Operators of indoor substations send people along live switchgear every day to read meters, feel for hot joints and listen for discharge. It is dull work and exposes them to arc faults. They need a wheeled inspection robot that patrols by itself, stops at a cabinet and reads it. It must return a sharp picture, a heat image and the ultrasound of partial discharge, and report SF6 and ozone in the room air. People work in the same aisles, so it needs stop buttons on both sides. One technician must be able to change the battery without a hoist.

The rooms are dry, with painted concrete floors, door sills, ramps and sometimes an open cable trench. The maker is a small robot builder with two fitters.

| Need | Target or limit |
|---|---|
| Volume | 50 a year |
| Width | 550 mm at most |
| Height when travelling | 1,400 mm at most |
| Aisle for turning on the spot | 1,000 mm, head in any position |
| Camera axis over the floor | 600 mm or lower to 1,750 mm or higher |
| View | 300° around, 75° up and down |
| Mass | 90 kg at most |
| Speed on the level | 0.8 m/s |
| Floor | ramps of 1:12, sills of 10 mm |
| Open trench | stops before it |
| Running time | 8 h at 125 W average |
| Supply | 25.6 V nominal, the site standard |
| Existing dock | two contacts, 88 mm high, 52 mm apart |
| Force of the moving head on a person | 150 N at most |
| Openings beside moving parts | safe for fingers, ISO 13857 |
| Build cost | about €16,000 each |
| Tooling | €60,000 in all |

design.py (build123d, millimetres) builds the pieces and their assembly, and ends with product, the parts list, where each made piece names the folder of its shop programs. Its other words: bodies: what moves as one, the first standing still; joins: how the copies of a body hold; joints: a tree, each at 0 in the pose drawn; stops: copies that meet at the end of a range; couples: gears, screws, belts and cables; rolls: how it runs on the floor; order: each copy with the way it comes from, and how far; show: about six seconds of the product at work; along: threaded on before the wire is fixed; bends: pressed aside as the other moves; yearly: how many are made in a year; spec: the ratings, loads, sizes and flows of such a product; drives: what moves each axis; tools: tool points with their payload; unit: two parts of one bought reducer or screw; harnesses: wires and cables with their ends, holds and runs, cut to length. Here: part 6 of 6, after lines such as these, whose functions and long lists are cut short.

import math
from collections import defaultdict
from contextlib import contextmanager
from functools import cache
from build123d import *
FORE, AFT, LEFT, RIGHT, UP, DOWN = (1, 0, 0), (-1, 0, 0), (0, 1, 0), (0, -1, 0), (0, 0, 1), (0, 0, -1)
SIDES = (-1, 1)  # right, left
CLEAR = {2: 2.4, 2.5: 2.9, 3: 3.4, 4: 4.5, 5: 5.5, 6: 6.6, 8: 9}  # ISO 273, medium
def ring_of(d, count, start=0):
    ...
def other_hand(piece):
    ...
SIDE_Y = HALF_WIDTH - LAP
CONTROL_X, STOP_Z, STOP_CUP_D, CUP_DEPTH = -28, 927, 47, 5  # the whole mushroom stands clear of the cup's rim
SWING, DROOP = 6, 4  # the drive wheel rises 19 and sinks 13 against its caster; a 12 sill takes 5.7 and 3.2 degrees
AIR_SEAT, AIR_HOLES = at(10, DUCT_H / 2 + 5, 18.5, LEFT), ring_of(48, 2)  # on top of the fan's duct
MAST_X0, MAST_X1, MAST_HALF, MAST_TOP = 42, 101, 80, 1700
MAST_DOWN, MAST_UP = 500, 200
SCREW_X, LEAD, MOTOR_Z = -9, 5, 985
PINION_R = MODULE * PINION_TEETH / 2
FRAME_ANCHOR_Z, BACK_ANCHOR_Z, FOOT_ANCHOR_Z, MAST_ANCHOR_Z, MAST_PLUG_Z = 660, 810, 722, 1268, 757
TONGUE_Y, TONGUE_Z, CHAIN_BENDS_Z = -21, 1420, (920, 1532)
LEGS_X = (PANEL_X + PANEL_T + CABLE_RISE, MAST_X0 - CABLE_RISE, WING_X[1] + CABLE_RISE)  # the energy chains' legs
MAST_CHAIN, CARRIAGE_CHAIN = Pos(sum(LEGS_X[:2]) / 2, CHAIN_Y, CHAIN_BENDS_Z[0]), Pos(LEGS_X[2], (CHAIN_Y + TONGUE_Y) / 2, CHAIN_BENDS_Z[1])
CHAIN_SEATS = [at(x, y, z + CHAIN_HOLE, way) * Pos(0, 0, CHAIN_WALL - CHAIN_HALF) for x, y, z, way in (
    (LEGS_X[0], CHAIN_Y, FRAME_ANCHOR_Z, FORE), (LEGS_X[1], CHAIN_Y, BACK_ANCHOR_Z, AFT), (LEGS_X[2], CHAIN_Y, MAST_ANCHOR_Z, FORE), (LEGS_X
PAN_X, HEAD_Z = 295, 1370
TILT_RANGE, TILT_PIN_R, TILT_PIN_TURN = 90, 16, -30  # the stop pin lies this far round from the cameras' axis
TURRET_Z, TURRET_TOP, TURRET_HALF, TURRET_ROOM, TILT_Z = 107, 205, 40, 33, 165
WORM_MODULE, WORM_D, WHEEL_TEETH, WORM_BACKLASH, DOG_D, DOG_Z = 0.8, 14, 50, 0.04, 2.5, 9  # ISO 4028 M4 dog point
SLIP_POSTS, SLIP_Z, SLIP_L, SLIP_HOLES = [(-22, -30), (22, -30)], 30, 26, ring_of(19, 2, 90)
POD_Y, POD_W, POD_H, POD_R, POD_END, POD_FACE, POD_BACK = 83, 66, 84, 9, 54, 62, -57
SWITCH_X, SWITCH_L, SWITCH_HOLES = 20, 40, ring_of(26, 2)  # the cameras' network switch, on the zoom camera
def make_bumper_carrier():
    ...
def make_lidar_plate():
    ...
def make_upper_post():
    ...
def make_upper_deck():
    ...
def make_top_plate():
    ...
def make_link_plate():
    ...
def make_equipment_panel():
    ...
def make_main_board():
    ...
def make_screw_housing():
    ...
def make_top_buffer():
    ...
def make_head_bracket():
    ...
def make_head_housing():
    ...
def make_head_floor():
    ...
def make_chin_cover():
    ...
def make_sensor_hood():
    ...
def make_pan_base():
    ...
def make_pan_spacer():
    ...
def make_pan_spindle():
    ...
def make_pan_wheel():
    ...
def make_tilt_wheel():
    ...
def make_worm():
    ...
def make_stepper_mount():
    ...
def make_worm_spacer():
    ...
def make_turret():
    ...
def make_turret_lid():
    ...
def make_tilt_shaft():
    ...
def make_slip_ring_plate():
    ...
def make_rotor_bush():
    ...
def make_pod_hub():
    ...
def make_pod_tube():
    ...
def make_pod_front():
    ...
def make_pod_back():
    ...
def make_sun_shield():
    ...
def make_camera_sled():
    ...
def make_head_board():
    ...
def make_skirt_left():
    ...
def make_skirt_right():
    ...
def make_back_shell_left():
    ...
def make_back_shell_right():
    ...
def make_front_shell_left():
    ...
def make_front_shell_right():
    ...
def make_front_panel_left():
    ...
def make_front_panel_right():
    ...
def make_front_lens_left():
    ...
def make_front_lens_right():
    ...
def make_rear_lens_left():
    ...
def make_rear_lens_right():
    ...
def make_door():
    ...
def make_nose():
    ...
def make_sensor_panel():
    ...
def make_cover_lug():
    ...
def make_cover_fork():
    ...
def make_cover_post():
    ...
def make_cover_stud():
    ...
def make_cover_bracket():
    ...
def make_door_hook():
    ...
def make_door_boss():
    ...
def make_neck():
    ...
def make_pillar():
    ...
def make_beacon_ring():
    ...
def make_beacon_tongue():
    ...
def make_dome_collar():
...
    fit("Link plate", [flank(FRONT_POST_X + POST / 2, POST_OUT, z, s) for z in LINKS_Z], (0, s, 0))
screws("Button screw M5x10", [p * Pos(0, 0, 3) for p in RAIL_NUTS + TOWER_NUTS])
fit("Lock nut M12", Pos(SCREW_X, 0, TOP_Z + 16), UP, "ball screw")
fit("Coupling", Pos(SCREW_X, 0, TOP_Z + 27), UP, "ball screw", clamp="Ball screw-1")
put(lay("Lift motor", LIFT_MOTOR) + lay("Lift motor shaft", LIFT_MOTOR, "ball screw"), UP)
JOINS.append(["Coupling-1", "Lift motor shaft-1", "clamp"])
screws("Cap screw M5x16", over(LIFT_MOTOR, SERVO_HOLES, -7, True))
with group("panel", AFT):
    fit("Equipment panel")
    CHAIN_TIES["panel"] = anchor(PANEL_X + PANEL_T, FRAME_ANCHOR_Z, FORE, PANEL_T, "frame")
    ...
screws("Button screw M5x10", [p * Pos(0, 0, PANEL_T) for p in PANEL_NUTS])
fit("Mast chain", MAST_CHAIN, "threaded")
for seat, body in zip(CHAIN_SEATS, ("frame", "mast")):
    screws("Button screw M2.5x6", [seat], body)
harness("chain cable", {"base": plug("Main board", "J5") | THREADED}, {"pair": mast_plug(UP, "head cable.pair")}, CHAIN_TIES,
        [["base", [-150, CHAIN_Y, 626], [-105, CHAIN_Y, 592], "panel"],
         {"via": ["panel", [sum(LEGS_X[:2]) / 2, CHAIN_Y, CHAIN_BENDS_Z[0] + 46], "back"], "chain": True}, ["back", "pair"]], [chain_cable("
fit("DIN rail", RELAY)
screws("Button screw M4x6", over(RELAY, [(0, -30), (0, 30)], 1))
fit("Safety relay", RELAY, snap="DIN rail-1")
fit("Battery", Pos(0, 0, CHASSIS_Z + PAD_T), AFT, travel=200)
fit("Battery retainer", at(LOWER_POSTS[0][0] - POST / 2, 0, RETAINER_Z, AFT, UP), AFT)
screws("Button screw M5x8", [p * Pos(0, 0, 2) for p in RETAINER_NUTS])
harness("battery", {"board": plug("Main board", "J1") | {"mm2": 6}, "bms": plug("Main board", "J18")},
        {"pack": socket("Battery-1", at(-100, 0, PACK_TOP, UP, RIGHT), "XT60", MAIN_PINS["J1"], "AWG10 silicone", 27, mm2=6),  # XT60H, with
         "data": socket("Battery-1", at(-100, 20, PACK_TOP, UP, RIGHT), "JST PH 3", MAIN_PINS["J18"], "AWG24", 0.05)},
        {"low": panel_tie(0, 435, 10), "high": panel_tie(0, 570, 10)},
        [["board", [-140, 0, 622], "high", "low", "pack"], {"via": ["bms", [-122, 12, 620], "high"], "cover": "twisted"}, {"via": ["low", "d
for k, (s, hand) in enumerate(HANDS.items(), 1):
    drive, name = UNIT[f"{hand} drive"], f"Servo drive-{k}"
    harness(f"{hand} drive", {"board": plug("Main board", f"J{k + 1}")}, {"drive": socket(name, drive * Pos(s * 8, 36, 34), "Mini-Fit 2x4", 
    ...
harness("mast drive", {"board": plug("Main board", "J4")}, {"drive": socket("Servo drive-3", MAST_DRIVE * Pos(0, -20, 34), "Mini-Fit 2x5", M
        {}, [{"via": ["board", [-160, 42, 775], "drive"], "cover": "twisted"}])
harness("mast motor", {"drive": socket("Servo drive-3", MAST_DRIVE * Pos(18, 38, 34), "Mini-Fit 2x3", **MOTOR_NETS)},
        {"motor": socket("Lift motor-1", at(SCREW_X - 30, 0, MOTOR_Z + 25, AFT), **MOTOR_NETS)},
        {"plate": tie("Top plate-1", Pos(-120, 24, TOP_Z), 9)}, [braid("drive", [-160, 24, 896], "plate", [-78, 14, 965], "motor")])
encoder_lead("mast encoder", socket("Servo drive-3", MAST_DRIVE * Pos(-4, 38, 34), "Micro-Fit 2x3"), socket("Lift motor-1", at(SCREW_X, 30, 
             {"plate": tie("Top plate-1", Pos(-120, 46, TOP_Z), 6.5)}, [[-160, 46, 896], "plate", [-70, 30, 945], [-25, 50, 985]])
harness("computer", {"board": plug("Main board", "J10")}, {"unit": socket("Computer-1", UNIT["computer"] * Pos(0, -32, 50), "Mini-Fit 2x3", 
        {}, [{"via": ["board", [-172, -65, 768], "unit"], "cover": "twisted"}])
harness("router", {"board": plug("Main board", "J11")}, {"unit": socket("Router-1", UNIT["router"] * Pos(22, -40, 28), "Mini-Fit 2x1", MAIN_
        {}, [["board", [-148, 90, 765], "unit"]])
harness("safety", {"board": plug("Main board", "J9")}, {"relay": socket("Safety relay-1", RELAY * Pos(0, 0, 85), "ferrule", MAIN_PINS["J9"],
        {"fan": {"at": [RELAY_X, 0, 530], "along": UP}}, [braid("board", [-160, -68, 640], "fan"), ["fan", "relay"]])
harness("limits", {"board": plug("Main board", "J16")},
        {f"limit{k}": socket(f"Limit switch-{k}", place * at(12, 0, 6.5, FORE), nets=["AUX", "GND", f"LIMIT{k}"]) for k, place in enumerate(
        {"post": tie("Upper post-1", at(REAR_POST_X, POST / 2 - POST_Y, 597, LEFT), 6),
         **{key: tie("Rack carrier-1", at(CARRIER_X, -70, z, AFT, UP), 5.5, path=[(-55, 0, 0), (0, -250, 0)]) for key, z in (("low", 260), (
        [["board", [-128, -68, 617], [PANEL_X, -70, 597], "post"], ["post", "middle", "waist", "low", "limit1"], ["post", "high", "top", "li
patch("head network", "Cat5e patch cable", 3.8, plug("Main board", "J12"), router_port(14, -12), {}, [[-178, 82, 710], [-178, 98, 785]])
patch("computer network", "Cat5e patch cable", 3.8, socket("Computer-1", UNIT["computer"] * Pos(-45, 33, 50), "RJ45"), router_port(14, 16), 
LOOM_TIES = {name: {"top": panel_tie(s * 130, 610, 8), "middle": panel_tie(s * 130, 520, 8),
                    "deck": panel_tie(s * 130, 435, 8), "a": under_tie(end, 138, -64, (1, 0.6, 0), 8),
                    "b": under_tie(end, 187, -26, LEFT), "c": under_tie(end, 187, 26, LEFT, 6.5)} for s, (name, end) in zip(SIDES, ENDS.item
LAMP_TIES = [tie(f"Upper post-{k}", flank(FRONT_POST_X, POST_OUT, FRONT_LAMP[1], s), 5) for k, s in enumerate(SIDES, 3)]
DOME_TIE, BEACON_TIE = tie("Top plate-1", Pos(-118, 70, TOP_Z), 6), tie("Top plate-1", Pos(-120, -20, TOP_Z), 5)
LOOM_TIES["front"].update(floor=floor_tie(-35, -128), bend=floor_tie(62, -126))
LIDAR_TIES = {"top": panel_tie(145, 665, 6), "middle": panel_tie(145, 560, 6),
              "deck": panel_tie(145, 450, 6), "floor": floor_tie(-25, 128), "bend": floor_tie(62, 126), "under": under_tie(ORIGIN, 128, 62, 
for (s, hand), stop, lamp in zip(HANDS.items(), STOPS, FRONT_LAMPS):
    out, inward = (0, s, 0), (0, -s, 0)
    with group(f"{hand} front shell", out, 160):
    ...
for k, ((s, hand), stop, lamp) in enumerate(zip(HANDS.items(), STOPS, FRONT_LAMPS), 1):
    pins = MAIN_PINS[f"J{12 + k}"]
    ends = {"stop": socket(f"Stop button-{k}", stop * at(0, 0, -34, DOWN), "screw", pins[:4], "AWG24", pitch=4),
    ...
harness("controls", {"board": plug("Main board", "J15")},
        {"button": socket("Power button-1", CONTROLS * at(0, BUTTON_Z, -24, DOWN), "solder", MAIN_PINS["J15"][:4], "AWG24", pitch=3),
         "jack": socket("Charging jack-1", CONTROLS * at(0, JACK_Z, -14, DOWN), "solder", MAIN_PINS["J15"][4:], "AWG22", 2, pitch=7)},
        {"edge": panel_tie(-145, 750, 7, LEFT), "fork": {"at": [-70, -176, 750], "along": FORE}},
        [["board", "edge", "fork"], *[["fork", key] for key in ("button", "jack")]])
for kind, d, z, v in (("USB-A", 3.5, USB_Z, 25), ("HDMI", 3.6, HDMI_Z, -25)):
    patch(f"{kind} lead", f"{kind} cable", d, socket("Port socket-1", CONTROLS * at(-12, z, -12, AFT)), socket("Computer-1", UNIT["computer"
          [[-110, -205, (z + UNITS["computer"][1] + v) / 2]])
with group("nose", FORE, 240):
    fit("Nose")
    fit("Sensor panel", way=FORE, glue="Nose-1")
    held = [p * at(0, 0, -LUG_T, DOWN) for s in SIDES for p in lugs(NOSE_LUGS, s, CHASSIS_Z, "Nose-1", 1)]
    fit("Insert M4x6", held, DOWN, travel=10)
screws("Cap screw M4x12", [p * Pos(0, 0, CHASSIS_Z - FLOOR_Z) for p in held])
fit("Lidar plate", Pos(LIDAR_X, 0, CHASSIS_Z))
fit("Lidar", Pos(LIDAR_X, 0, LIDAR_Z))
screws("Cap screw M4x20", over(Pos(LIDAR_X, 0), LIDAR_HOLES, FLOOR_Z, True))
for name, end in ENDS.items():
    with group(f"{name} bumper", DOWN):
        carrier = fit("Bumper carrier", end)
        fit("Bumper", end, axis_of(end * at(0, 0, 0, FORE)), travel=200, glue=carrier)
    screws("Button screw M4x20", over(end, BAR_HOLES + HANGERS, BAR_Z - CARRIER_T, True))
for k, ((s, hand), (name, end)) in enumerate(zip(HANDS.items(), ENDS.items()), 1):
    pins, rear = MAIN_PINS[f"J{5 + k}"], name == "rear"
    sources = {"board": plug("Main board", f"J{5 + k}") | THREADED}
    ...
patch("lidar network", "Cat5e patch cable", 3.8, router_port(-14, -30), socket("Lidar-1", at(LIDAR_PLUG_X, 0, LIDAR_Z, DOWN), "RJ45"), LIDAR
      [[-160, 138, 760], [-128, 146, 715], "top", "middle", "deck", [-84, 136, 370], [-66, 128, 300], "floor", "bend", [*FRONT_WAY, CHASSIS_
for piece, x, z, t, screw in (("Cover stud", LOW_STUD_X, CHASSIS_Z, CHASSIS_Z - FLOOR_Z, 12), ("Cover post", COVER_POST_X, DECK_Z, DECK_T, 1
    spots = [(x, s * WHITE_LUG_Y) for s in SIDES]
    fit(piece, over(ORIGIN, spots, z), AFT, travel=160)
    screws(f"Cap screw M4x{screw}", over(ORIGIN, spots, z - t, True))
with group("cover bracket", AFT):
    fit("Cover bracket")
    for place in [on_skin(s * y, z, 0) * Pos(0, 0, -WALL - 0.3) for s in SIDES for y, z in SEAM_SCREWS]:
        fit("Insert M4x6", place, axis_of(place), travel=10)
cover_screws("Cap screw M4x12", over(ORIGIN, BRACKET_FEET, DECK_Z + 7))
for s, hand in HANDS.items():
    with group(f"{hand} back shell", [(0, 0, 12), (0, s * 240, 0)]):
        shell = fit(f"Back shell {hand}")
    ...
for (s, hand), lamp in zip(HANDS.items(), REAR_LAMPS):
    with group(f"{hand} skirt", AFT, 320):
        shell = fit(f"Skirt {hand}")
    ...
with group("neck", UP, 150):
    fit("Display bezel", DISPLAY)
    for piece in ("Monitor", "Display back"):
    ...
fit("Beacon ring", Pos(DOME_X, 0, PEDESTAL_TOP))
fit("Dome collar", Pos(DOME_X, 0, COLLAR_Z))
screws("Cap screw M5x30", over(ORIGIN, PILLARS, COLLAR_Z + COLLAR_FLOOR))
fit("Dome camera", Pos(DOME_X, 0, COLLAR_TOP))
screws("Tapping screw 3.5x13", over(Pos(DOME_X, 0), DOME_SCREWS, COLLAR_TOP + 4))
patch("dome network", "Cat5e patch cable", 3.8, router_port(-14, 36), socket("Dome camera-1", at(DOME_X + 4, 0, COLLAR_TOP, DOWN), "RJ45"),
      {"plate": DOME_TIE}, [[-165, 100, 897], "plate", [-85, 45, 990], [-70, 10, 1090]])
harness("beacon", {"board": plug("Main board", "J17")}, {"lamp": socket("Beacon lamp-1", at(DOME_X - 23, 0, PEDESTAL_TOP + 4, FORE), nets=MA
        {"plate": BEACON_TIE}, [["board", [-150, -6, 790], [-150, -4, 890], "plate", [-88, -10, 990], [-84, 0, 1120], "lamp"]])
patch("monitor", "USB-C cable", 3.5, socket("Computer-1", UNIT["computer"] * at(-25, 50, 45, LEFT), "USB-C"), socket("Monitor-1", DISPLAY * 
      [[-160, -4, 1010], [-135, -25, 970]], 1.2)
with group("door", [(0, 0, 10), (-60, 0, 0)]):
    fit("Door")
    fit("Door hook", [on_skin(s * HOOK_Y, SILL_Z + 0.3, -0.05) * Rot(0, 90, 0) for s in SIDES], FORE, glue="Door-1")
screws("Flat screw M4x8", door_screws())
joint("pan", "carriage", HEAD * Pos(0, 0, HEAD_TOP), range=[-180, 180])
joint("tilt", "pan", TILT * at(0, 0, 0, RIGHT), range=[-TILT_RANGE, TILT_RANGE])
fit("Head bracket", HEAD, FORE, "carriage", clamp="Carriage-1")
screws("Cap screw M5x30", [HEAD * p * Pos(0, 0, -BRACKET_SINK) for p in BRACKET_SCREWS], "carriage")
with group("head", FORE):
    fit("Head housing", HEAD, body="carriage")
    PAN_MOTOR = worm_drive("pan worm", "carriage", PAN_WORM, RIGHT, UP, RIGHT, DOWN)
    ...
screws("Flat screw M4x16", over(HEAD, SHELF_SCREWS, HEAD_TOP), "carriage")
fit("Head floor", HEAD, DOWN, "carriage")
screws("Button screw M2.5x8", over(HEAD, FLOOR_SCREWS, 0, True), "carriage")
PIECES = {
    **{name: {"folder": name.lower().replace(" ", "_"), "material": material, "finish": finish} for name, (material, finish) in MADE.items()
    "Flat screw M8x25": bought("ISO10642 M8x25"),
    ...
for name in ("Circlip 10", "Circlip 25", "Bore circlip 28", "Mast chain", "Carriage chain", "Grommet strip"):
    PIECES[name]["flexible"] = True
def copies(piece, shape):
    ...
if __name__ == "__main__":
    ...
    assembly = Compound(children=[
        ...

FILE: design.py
        *copies("Upper deck", make_upper_deck()),  # Upper deck
        *copies("Upper post", make_upper_post()),  # Upper post
        *copies("Cap screw M8x25", make_screw("Cap", 8, 25)),  # Cap screw M8x25
        *copies("Screw housing", make_screw_housing()),  # Screw housing
        *copies("Bearing 7001 outer", make_bearing("outer", 12, 28, 8)),  # Bearing 7001 outer
        *copies("Bearing 7001 inner", make_bearing("inner", 12, 28, 8)),  # Bearing 7001 inner
        *copies("Top plate", make_top_plate()),  # Top plate
        *copies("Pillar", make_pillar()),  # Pillar
        *copies("Cap screw M5x18", make_screw("Cap", 5, 18)),  # Cap screw M5x18
        *copies("Top buffer", make_top_buffer()),  # Top buffer
        *copies("Link plate", make_link_plate()),  # Link plate
        *copies("Lock nut M12", make_nut(12, 17, 8)),  # Lock nut M12
        *copies("Coupling", make_coupling()),  # Coupling
        *copies("Lift motor", make_lift_motor()),  # Lift motor
        *copies("Lift motor shaft", make_stepped((14, -19.9, 25))),  # Lift motor shaft
        *copies("Equipment panel", make_equipment_panel()),  # Equipment panel
        *copies("Servo drive", make_box_unit(76, 34)),  # Servo drive
        *copies("Computer", make_box_unit(130, 50, 17)),  # Computer
        *copies("Router", make_box_unit(64, 28)),  # Router
        *copies("Standoff M3x10", make_standoff(3, 10)),  # Standoff M3x10
        *copies("Main board", make_main_board()),  # Main board
        *copies("Mast chain", make_chain(LEGS_X[1] - LEGS_X[0], CHAIN_BENDS_Z[0] - FRAME_ANCHOR_Z, CHAIN_BENDS_Z[0] - BACK_ANCHOR_Z, [MAST_CHAIN.inverse() * p for p in CHAIN_SEATS[:2]])),  # Mast chain
        *copies("DIN rail", make_din_rail()),  # DIN rail
        *copies("Safety relay", make_safety_relay()),  # Safety relay
        *copies("Air sensor", make_lugged(60, 36, 20, AIR_HOLES, 4, 2)),  # Air sensor
        *copies("Front shell right", make_front_shell_right()),  # Front shell right
        *copies("Front panel right", make_front_panel_right()),  # Front panel right
        *copies("Front lens right", make_front_lens_right()),  # Front lens right
        *copies("Front strip right", other_hand(make_front_strip())),  # Front strip right
        *copies("Front strip left", make_front_strip()),  # Front strip left
        *copies("Rear strip right", other_hand(make_rear_strip())),  # Rear strip right
        *copies("Rear strip left", make_rear_strip()),  # Rear strip left
        *copies("Stop cup", make_stop_cup()),  # Stop cup
        *copies("Stop button", make_stop_button()),  # Stop button
        *copies("Panel nut M22", make_nut(22, 27, 5)),  # Panel nut M22
        *copies("Cover lug", make_cover_lug()),  # Cover lug
        *copies("Control plate", make_control_plate()),  # Control plate
        *copies("Power button", make_stepped((16, -24, 0), (21, 0, 1.5), (15, 1.5, 2.5))),  # Power button
        *copies("Push button", make_stepped((16, -24, 0), (21, 0, 1.5), (15, 1.5, 2.5))),  # Push button
        *copies("Charging jack", make_stepped((8, -16, 0), (12, 0, 2), bore=5.6)),  # Charging jack
        *copies("Panel nut M8", make_nut(8, 11, 4)),  # Panel nut M8
        *copies("Port socket", make_port_socket()),  # Port socket
        *copies("Cap screw M2x6", make_screw("Cap", 2, 6)),  # Cap screw M2x6
        *copies("Front shell left", make_front_shell_left()),  # Front shell left
        *copies("Front panel left", make_front_panel_left()),  # Front panel left
        *copies("Front lens left", make_front_lens_left()),  # Front lens left
        *copies("Skirt right", make_skirt_right()),  # Skirt right
        *copies("Rear lens right", make_rear_lens_right()),  # Rear lens right
        *copies("Insert M4x6", make_ring(4, 5, -6, 0)),  # Insert M4x6
        *copies("Skirt left", make_skirt_left()),  # Skirt left
        *copies("Rear lens left", make_rear_lens_left()),  # Rear lens left
        *copies("Nose", make_nose()),  # Nose
        *copies("Sensor panel", make_sensor_panel()),  # Sensor panel
        *copies("Lidar plate", make_lidar_plate()),  # Lidar plate
        *copies("Lidar", make_lidar()),  # Lidar
        *copies("Bumper carrier", make_bumper_carrier()),  # Bumper carrier
        *copies("Cover stud", make_cover_stud()),  # Cover stud
        *copies("Cover post", make_cover_post()),  # Cover post
        *copies("Cover bracket", make_cover_bracket()),  # Cover bracket
        *copies("Cover fork", make_cover_fork()),  # Cover fork
        *copies("Bumper", make_bumper()),  # Bumper
        *copies("Standoff M4x12", make_standoff(4, 12)),  # Standoff M4x12
        *copies("Back shell right", make_back_shell_right()),  # Back shell right
        *copies("Door boss", make_door_boss()),  # Door boss
        *copies("Back shell left", make_back_shell_left()),  # Back shell left
        *copies("Display bezel", make_display_bezel()),  # Display bezel
        *copies("Monitor", make_monitor()),  # Monitor
        *copies("Display back", make_display_back()),  # Display back
        *copies("Tapping screw 2.9x19", make_tapping_screw(2.9, 19)),  # Tapping screw 2.9x19
        *copies("Display yoke", make_display_yoke()),  # Display yoke

        *copies("Clinch nut M3", make_stepped((4.2, -0.9, 0), (6.3, 0, 1.5), bore=3)),  # Clinch nut M3
        *copies("Tapping screw 3.5x9.5", make_tapping_screw(3.5, 9.5)),  # Tapping screw 3.5x9.5
        *copies("Neck", make_neck()),  # Neck
        *copies("Button screw M3x6", make_screw("Button", 3, 6)),  # Button screw M3x6
        *copies("Beacon tongue", make_beacon_tongue()),  # Beacon tongue
        *copies("Beacon lamp", make_ring(46, 68, 0.1, 6)),  # Beacon lamp
        *copies("Beacon ring", make_beacon_ring()),  # Beacon ring
        *copies("Dome collar", make_dome_collar()),  # Dome collar
        *copies("Dome camera", make_dome_camera()),  # Dome camera
        *copies("Tapping screw 3.5x13", make_tapping_screw(3.5, 13)),  # Tapping screw 3.5x13
        *copies("Door", make_door()),  # Door
        *copies("Door hook", make_door_hook()),  # Door hook
        *copies("Flat screw M4x8", make_screw("Flat", 4, 8)),  # Flat screw M4x8
        *copies("Head bracket", make_head_bracket()),  # Head bracket
        *copies("Head housing", make_head_housing()),  # Head housing
        *copies("Stepper mount", make_stepper_mount()),  # Stepper mount
        *copies("Bearing 6900 outer", make_bearing("outer", 10, 22, 6)),  # Bearing 6900 outer
        *copies("Bearing 6900 inner", make_bearing("inner", 10, 22, 6)),  # Bearing 6900 inner
        *copies("Worm", make_worm()),  # Worm
        *copies("Circlip 10", make_clip(9.6, 13.2, 1, 1.5)),  # Circlip 10
        *copies("Worm spacer", make_worm_spacer()),  # Worm spacer
        *copies("Stepper", make_stepper()),  # Stepper
        *copies("Stepper shaft", make_stepper_shaft()),  # Stepper shaft
        *copies("Set screw M3x4", make_screw("Set", 3, 4)),  # Set screw M3x4
        *copies("Flat screw M3x10", make_screw("Flat", 3, 10)),  # Flat screw M3x10
        *copies("Pan base", make_pan_base()),  # Pan base
        *copies("Pan seal", make_ring(28, 40.1, 0, 7)),  # Pan seal
        *copies("Bearing 6805 outer", make_bearing("outer", 25, 37, 7)),  # Bearing 6805 outer
        *copies("Bearing 6805 inner", make_bearing("inner", 25, 37, 7)),  # Bearing 6805 inner
        *copies("Pan spacer", make_pan_spacer()),  # Pan spacer
        *copies("Pan wheel", make_pan_wheel()),  # Pan wheel
        *copies("Sensor hood", make_sensor_hood()),  # Sensor hood
        *copies("Flat screw M3x22", make_screw("Flat", 3, 22)),  # Flat screw M3x22
        *copies("Turret", make_turret()),  # Turret
        *copies("Dowel 3x10", make_dowel(3, 10)),  # Dowel 3x10
        *copies("Tilt encoder", make_encoder_head(17, ring_of(31, 2), CLEAR[2])),  # Tilt encoder
        *copies("Cap screw M2x8", make_screw("Cap", 2, 8)),  # Cap screw M2x8
        *copies("Flat screw M3x14", make_screw("Flat", 3, 14)),  # Flat screw M3x14
        *copies("Pan spindle", make_pan_spindle()),  # Pan spindle
        *copies("Rotor bush", make_rotor_bush()),  # Rotor bush
        *copies("Bearing 6802 outer", make_bearing("outer", 15, 24, 5)),  # Bearing 6802 outer
        *copies("Bearing 6802 inner", make_bearing("inner", 15, 24, 5)),  # Bearing 6802 inner
        *copies("Tilt magnet ring", make_ring(15.05, 24, 0, 4)),  # Tilt magnet ring
        *copies("Tilt wheel", make_tilt_wheel()),  # Tilt wheel
        *copies("Tilt shaft", make_tilt_shaft()),  # Tilt shaft
        *copies("Set screw M4x6", make_screw("Set", 4, 6)),  # Set screw M4x6
        *copies("Dog screw M4x8", make_screw("Dog", 4, 8)),  # Dog screw M4x8
        *copies("Set screw M6x6", make_screw("Set", 6, 6)),  # Set screw M6x6
        *copies("Turret lid", make_turret_lid()),  # Turret lid
        *copies("Flat screw M3x12", make_screw("Flat", 3, 12)),  # Flat screw M3x12
        *copies("Pod tube", make_pod_tube()),  # Pod tube
        *copies("Pod hub", make_pod_hub()),  # Pod hub
        *copies("Camera sled", make_camera_sled()),  # Camera sled
        *copies("Zoom camera", make_camera(-26, 44, SWITCH_HOLES)),  # Zoom camera
        *copies("Camera switch", make_lugged(SWITCH_L, 34, 8, SWITCH_HOLES, 2, 2)),  # Camera switch
        *copies("Flat screw M3x25", make_screw("Flat", 3, 25)),  # Flat screw M3x25
        *copies("Pod front", make_pod_front()),  # Pod front
        *copies("Glass window", make_stepped((45, 0, 2))),  # Glass window
        *copies("Set screw M4x12", make_screw("Set", 4, 12)),  # Set screw M4x12
        *copies("Thermal camera", make_camera(-20, 28)),  # Thermal camera
        *copies("Germanium window", make_stepped((45, 0, 2))),  # Germanium window
        *copies("Pod back", make_pod_back()),  # Pod back
        *copies("Sun shield", make_sun_shield()),  # Sun shield
        *copies("Pan magnet ring", make_ring(25.05, 34, 0, 5)),  # Pan magnet ring
        *copies("Standoff M3x35", make_standoff(3, 35)),  # Standoff M3x35
        *copies("Slip ring plate", make_slip_ring_plate()),  # Slip ring plate
        *copies("Pan encoder", make_encoder_head(13, ring_of(19, 2), 2)),  # Pan encoder
        *copies("Slip ring", make_slip_ring()),  # Slip ring
        *copies("Slip ring rotor", make_stepped((7, SLIP_L - 9.9, SLIP_L + 5))),  # Slip ring rotor
        *copies("Cap screw M5x40", make_screw("Cap", 5, 40)),  # Cap screw M5x40
        *copies("Standoff M3x6", make_standoff(3, 6)),  # Standoff M3x6
        *copies("Head board", make_head_board()),  # Head board
        *copies("Discharge microphone", make_stepped((38, -20, 0), (42, 0, 1.5))),  # Discharge microphone
        *copies("Microphone capsule", make_stepped((11, 1.55, 2.5))),  # Microphone capsule
        *copies("Head floor", make_head_floor()),  # Head floor
        *copies("Button screw M2.5x8", make_screw("Button", 2.5, 8)),  # Button screw M2.5x8
        *copies("Button screw M2.5x6", make_screw("Button", 2.5, 6)),  # Button screw M2.5x6
        *copies("Chin cover", make_chin_cover()),  # Chin cover
        *copies("Button screw M2.5x20", make_screw("Button", 2.5, 20)),  # Button screw M2.5x20
    ])

DRIVE = {"rated": 10, "peak": 25, "speed": 720, "brake": True}
WORM_DRIVE = {"rated": 3, "peak": 4}  # 0.2 N m running, 0.26 holding, x 50 x 0.33; the worm locks itself
product = {
    "name": "Wheeled switchgear room inspection robot",
    "yearly": 50,
    "pieces": PIECES,
    "bodies": dict(BODIES),
    "joins": JOINS,
    "joints": JOINTS,
    "stops": [{"joint": "mast", "at": -MAST_DOWN, "between": ["Mast foot-1", "Lower buffer-1"]},
              {"joint": "mast", "at": MAST_UP, "between": ["Ball nut-1", "Top buffer-1"]},
              *[{"joint": "tilt", "at": s * TILT_RANGE, "between": [TILT_PIN, "Turret lid-1"]} for s in SIDES],
              *[{"joint": f"{hand} arm", "at": end, "between": [f"Caster beam-{k}", f"{stop}-{k}"]}
                for k, hand in enumerate(HANDS.values(), 1) for end, stop in ((-DROOP, "Bump stop"), (SWING, "Rebound washer"))]],
    "couples": [{"follows": "ball screw", "drive": "mast", "ratio": -360 / LEAD, "between": ["Ball screw-1", "Ball nut-1"], "unit": True},
                {"follows": "pinion", "drive": "mast", "ratio": math.degrees(1 / PINION_R), "between": ["Pinion-1", "Rack-1"]},
                {"follows": "idler", "drive": "pinion", "between": ["Idler pulley-1", "Drive pulley-1"], "belt": "Belt-1"},
                {"follows": "carriage", "drive": "pinion", "ratio": 30 * 5 / 360, "between": ["Belt clamp-1", "Drive pulley-1"], "belt": "Belt-1"},
                {"follows": "pan worm", "drive": "pan", "ratio": WHEEL_TEETH, "between": ["Worm-1", "Pan wheel-1"]},
                {"follows": "tilt worm", "drive": "tilt", "ratio": -WHEEL_TEETH, "between": ["Worm-2", "Tilt wheel-1"]}],
    "bends": [["Mast chain-1", "Chain anchor-3"], ["Carriage chain-1", "Carriage-1"]],
    "rolls": {"along": FORE, "wheels": [["right wheel", "Tyre-1"], ["left wheel", "Tyre-2"], *[[f"caster {k}", f"Caster wheel-{k}"] for k in range(1, 5)]]},
    "drives": [{"joint": "right wheel", "by": ["Gearmotor-1", "Gearmotor shaft-1"], **DRIVE},
               {"joint": "left wheel", "by": ["Gearmotor-2", "Gearmotor shaft-2"], **DRIVE},
               {"joint": "mast", "by": ["Lift motor-1", "Lift motor shaft-1"], "rated": 700, "peak": 1500, "speed": 60, "brake": True},  # 0.64 N m x 2 pi x 0.9 / 5 mm
               {"joint": "pan", "by": ["Stepper-1", "Stepper shaft-1"], "speed": 55, **WORM_DRIVE},
               {"joint": "tilt", "by": ["Stepper-2", "Stepper shaft-2"], "speed": 30, **WORM_DRIVE}],
    "tools": [{"on": "Pod front-1", "at": [PAN_X + POD_FACE, -POD_Y, HEAD_Z + TILT_Z], "payload_kg": 0}],  # it carries only its own sensors
    "harnesses": HARNESSES,
    "order": STEPS[0],
    "show": [{"move": {"roll": 400, "mast": -450}, "seconds": 2},
             {"move": {"pan": 50, "tilt": -20}, "seconds": 1},
             {"move": {"mast": 180, "pan": -50, "tilt": 25}, "seconds": 2},
             {"move": {"pan": 140, "tilt": -60}, "seconds": 1.2},
             {"move": {"roll": 0, "mast": 0, "pan": 0, "tilt": 0}, "seconds": 1.5}],
    "spec": {"grams": 81000, "volts": 25.6, "watts": 125, "run_hours": 8, "size": [None, 2 * (SIDE_Y - CUP_DEPTH + 20), MAST_TOP]},
}
